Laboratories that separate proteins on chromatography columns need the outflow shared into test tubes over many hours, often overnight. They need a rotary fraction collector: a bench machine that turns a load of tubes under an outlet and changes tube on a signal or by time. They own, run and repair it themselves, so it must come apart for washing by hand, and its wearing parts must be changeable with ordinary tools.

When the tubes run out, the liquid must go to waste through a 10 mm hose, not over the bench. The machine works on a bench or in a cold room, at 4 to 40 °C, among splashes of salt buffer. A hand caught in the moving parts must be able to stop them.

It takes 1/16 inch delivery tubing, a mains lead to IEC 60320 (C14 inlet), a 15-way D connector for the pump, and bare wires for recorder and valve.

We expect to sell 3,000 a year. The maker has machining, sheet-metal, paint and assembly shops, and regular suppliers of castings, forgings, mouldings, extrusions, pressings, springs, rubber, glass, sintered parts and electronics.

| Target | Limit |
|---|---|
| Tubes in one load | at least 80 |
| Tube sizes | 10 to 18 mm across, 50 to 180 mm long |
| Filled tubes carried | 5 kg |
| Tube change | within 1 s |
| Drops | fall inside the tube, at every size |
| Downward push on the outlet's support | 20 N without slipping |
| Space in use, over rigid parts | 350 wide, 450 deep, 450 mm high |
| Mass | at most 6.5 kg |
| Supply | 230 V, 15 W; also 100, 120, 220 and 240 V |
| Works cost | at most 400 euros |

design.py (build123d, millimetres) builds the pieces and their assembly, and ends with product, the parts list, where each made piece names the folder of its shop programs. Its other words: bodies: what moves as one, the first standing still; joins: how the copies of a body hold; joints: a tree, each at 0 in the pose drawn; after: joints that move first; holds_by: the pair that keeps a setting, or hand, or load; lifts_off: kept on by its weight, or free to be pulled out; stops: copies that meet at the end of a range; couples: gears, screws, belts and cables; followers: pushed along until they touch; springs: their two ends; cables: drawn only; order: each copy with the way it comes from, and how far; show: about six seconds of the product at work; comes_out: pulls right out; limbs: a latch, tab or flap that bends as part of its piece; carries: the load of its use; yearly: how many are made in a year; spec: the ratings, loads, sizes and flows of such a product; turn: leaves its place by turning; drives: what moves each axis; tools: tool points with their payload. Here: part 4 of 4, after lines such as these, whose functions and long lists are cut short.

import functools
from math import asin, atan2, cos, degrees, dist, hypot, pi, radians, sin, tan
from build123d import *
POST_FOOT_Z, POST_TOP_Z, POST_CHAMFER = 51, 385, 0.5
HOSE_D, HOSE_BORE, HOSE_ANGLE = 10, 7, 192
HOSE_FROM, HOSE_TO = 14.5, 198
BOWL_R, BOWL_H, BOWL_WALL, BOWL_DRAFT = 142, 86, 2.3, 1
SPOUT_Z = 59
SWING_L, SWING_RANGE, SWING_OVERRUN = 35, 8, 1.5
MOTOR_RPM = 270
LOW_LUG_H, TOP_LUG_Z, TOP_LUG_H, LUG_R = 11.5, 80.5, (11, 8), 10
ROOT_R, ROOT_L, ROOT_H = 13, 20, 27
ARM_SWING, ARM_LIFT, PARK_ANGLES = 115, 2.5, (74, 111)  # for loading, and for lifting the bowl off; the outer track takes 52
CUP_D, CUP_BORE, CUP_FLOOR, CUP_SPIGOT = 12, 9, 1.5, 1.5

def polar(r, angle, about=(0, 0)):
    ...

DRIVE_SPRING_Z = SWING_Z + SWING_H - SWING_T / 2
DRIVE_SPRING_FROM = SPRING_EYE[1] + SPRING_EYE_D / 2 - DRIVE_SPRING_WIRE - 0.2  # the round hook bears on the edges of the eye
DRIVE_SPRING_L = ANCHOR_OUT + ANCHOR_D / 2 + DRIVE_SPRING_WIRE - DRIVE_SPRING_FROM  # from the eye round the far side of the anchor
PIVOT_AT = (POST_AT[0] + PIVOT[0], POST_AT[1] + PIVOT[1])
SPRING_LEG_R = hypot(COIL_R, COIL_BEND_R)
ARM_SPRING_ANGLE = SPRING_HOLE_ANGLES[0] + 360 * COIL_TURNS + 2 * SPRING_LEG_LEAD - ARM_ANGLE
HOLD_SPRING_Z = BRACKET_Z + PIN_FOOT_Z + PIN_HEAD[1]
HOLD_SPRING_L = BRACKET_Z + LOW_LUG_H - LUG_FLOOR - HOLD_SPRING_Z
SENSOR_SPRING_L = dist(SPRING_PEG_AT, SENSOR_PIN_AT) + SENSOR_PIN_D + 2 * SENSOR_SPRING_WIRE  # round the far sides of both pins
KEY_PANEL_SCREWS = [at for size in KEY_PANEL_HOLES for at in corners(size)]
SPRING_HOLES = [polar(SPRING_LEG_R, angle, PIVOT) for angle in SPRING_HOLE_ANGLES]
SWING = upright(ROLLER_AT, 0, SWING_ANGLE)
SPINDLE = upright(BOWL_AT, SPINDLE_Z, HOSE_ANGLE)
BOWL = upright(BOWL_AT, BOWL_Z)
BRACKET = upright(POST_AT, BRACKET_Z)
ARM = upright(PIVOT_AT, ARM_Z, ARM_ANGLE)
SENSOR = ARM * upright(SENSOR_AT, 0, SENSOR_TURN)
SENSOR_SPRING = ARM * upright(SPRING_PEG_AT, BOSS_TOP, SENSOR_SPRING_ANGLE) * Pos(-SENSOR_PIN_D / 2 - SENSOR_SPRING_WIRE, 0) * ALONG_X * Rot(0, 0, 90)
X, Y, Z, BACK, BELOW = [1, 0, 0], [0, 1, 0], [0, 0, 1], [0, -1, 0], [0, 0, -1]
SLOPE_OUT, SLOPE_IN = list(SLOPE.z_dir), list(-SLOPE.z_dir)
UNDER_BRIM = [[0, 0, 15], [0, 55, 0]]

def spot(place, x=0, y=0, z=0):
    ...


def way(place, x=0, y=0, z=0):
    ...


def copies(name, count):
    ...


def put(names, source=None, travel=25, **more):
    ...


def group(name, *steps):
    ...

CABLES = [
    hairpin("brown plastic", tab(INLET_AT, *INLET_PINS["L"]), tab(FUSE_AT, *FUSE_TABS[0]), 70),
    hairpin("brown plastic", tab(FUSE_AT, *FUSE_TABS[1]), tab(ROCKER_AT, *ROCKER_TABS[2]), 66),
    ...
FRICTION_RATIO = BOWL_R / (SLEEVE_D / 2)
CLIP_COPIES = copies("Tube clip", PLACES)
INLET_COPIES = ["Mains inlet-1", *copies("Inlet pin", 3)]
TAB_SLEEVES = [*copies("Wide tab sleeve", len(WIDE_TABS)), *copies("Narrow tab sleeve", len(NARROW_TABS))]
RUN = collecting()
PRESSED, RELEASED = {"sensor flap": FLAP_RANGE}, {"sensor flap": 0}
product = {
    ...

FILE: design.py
    # A full bowl needs 0.16 N m. The sleeve slips at 5 N x 0.8 x 142 mm, well below what the gearmotor gives, so a hand can stop the bowl.
    "drives": [{"joint": "bowl", "by": ["Gearmotor-1", "Motor shaft-1"], "rated": 0.3, "peak": 0.55, "speed": round(MOTOR_RPM * 6 / FRICTION_RATIO), "brake": False}],
    "tools": [{"on": "Bowl-1", "at": spot(BOWL, z=BOWL_H), "payload_kg": 5}],
    "springs": [
        {"copy": "Drive spring-1", "from": ["base", spot(SWING, 0, DRIVE_SPRING_FROM + DRIVE_SPRING_L, DRIVE_SPRING_Z)], "to": ["swing plate", spot(SWING, 0, DRIVE_SPRING_FROM, DRIVE_SPRING_Z)]},
        {"copy": "Arm spring-1", "from": ["bracket", spot(BRACKET, *SPRING_HOLES[0], TOP_LUG_Z + 3.6)], "to": ["arm", spot(ARM, *polar(SPRING_LEG_R, ARM_SPRING_ANGLE), ROOT_H - 3.6)]},
        {"copy": "Hold-down spring-1", "from": ["arm", [*PIVOT_AT, HOLD_SPRING_Z]], "to": ["bracket", [*PIVOT_AT, HOLD_SPRING_Z + HOLD_SPRING_L]]},
        {"copy": "Sensor spring-1", "from": ["arm", spot(SENSOR_SPRING)], "to": ["sensor", spot(SENSOR_SPRING, z=SENSOR_SPRING_L)]},
    ],
    "cables": CABLES,
    "order": [
        group("brazed spindle", put("Spindle-1"), put("Drain spigot-1", way(SPINDLE, 1))),
        group("spindle", put("@brazed spindle"), put("Spindle dowel-1", BELOW), put("Drain hose-1", way(SPINDLE, 1))),
        put("Base shell-1"),
        put("@spindle", Z), put("Spindle nut-1", BELOW, 80),
        put("Post dowel-1", BELOW, 60), put("Post-1", Z, 50), put("Post screw-1", BELOW, 70),
        put("Cable bush-1", BELOW, 45),  # clipped round the sensor lead, whose small plug has gone up the post
        put("Spring anchor-1", BELOW, 80), put("Earth lug-5", BELOW, 80), put("Earth washer-4", BELOW, 80), put("Earth screw-1", BELOW, 80),
        # The roller's set screw is set with thread locker.
        group("drive", put("Swing plate-1"), put("Roller bush-1", Z), put("Roller shaft-1", BELOW, 70), put(["Gearmotor-1", "Motor shaft-1"], BELOW), put(copies("Motor washer", 2), Z, 40), put(copies("Motor screw", 2), Z, 40), put("Roller set screw-1", way(SWING, y=1))),
        put("@drive", BELOW, 115), put("Shoulder screw-1", BELOW, 80), put("Drive spring-1", in_place="threaded"), put("Roller collar-1", Z, 35), put("Drive sleeve-1", Z),
        group("key board", put("Key board-1"), put("Display-1", SLOPE_OUT), put("Key ribbon plug-2", SLOPE_IN)),
        group("keypad", put("Key panel-1"), put(copies("Key standoff", 4), SLOPE_OUT), put("Display filter-1", SLOPE_OUT), put("Keymat-1", SLOPE_IN), put("@key board", SLOPE_IN), put(copies("Key board screw", 4), SLOPE_IN)),
        put("Key gasket-1", SLOPE_OUT), put("@keypad", SLOPE_OUT, 50), put(copies("Key panel screw", len(KEY_PANEL_SCREWS)), SLOPE_OUT),
        group("connector board", put("Connector board-1"), put(["Remote shell-1", "Remote insert-1"], BACK), put("Terminal block-1", BACK), put("Rear ribbon plug-1", Y)),
        group("rear panel", put("Rear panel-1"), put(copies("Panel nut", 3), path=UNDER_BRIM), put("Earth stud-2", BELOW), put("Earth lug-4", path=UNDER_BRIM), put("Earth washer-3", path=UNDER_BRIM), put("Earth nut-3", path=UNDER_BRIM),
              put(INLET_COPIES, BACK, 40), put(["Mains switch-1", "Switch rocker-1"], BACK, 40), put("Fuse holder-1", BACK, 50), put("Fuse holder nut-1", Y, 50),
              put("Tap switch-1", Y, 40), put(copies("Tap switch screw", 2), BACK), put("Voltage selector-1", BACK, 40), put(copies("Spacer screw", 2), BACK), put(copies("Spacer", 2), Y, 40), put("@connector board", Y, 45),
              put(copies("Spacer nut", 2), Y, 40), put(copies("Remote screw", 2), BACK), put(TAB_SLEEVES[:-4], Y, 40),
              put(copies("Mains clamp", 2), path=[[0, 0, -8], [0, 25, 0]]), put("Mains sleeving-1", X, 120)),
        group("main board", put("Main board-1"), put(["Supply plug-1", "Motor plug-1", "Sensor plug-1", "Rear ribbon plug-2", "Key ribbon plug-1"], Z)),
        group("chassis", put("Bottom plate-1"), put([*copies("Board standoff", 4), *copies("Transformer nut", 2), "Earth stud-1"], BELOW), put("Earth lug-1", Z), put("Earth washer-1", Z), put("Earth nut-1", Z),
              put("Earth lug-2", Z), put("Earth lug-3", Z), put("Earth washer-2", Z), put("Earth nut-2", Z), put("Lead clamp-1", Z), put("Transformer-1", Z), put(copies("Transformer washer", 2), Z, 55), put(copies("Transformer screw", 2), Z, 55), put(TAB_SLEEVES[-4:], path=[[0, -10, 0], [0, 0, 25]]),
              put("@main board", Z, 50), put(copies("Board screw", 4), Z, 50), put("@rear panel", Z, 55), put(copies("Panel screw", 3), BELOW), put(copies("Foot", 4), BELOW)),
        put("@chassis", BELOW, 85), put(copies("Floor screw", 6), BELOW), put("Fuse-1", BACK, 50), put("Fuse cap-1", BACK, 30),
        put("Thrust washer-1", Z, 70),
        group("holder", put("Tube holder-1"), put(CLIP_COPIES, BELOW, 30)),
        group("rack", put("Bowl-1"), put("Upper bush-1", BELOW, 65), put("Lower bush-1", BELOW), put("Tube support-1", Z, 65), put("Tube guide-1", Z, 50), put("@holder", Z, 40)),
        put("@rack", Z, 70),  # with the roller pulled aside
        group("sensor body", put("Sensor body-1"), put(["Sensor switch-1", "Sensor button-1"], way(SENSOR, y=-1))),
        group("sensor", put("Sensor face-1"), put("@sensor body", way(SENSOR, y=1), 12)),
        group("arm board", put("Arm board-1"), put(["Lead plug-1", "Flat cable socket-1"], Z)),
        group("arm", put("Arm-1"), put("@sensor", BELOW), put("Sensor clip-1", path=[way(SENSOR, -5), [0, 0, 25]]), put("Sensor spring-1", Z), put("@arm board", Z)),
        group("knob", put("Clamp bolt-1"), put("Lock knob-1", [-1, 0, 0]), put("Clamp washer-1", X, 50)),  # the knob is moulded over the bolt
        group("arbor", put("Spring cup-1"), put("Arm spring-1", Z, 55)),
        group("pin", put("Pivot pin-1"), put("Hold-down spring-1", Z, 95)),
        # The arm spring goes in slack and drops with its cup on the arm's spigot. The pin is pressed in to its shoulder, which loads the hold-down spring;
        # then the arm spring's upper leg is turned half a turn along the lug, until it drops into its hole
        group("head", put("Bracket-1"), put("Stop ring-1", path=[[0, 0, 5], [0, 35, 0]]), put("@arm", path=[[0, 0, 9], way(ARM, 45)]), put("@arbor", path=[[0, 0, CUP_SPIGOT + 0.3], [0, 35, 0]]), put("@pin", BELOW, 95),
              put("Clamp nut-1", X), put("@knob", [-1, 0, 0], 50), put("Guide screw-1", BACK, 30)),
        put("@head", Z, 160),
        # The lead is passed through the arm's hole, plugged in and gripped; its loop is drawn out to length, and the post's grommet is pushed home.
        put("Grommet-1", Z), put("Cord grip-1", BELOW), put(copies("Cord grip screw", 2), BELOW), put("Post grommet-1", Z), put("Arm cover-1", Z), put("Cover screw-1", BELOW), put("Tubing holder-1", Z, 30),
    ],
    "show": [
        {"move": {"lock": -360, "arm.slide": ARM_LIFT, "arm.turn": RUN[0]["arm.turn"], "roller release": SWING_RANGE, "bowl": RUN[0]["bowl"]}, "seconds": 0.9},
        {"move": {"height": -30, "arm.slide": 0, "roller release": 0}, "seconds": 0.6},
        {"move": {"lock": 0, **PRESSED}, "seconds": 0.3},
        *[step for last, station in zip(RUN, RUN[1:4]) for step in (
            {"move": {"bowl": (last["bowl"] + station["bowl"]) / 2, **RELEASED}, "seconds": 0.15}, {"move": {**station, **PRESSED}, "seconds": 0.15}, {"move": PRESSED, "seconds": 0.3})],
        {"move": RUN[-1], "seconds": 3, "steady": True},
        {"move": {"arm.turn": 0, **RELEASED}, "seconds": 0.4},
    ],
    "carries": [{"on": ["Bowl-1"], "newtons": 50}],
    "spec": {
        "size": [None, None, POST_TOP_Z],
        "grams": 5500,
        "volts": 230,
        "watts": 15,
        "loads": [{"on": "Bracket-1", "newtons": 20, "way": BELOW}],
        "flows": [{"of": "water", "bar": 0, "in": spot(BOWL, z=SPOUT_Z + 7), "out": spot(SPINDLE, HOSE_TO - 3, 0, HOSE_D / 2), "bore": 3.5}],
    },
}
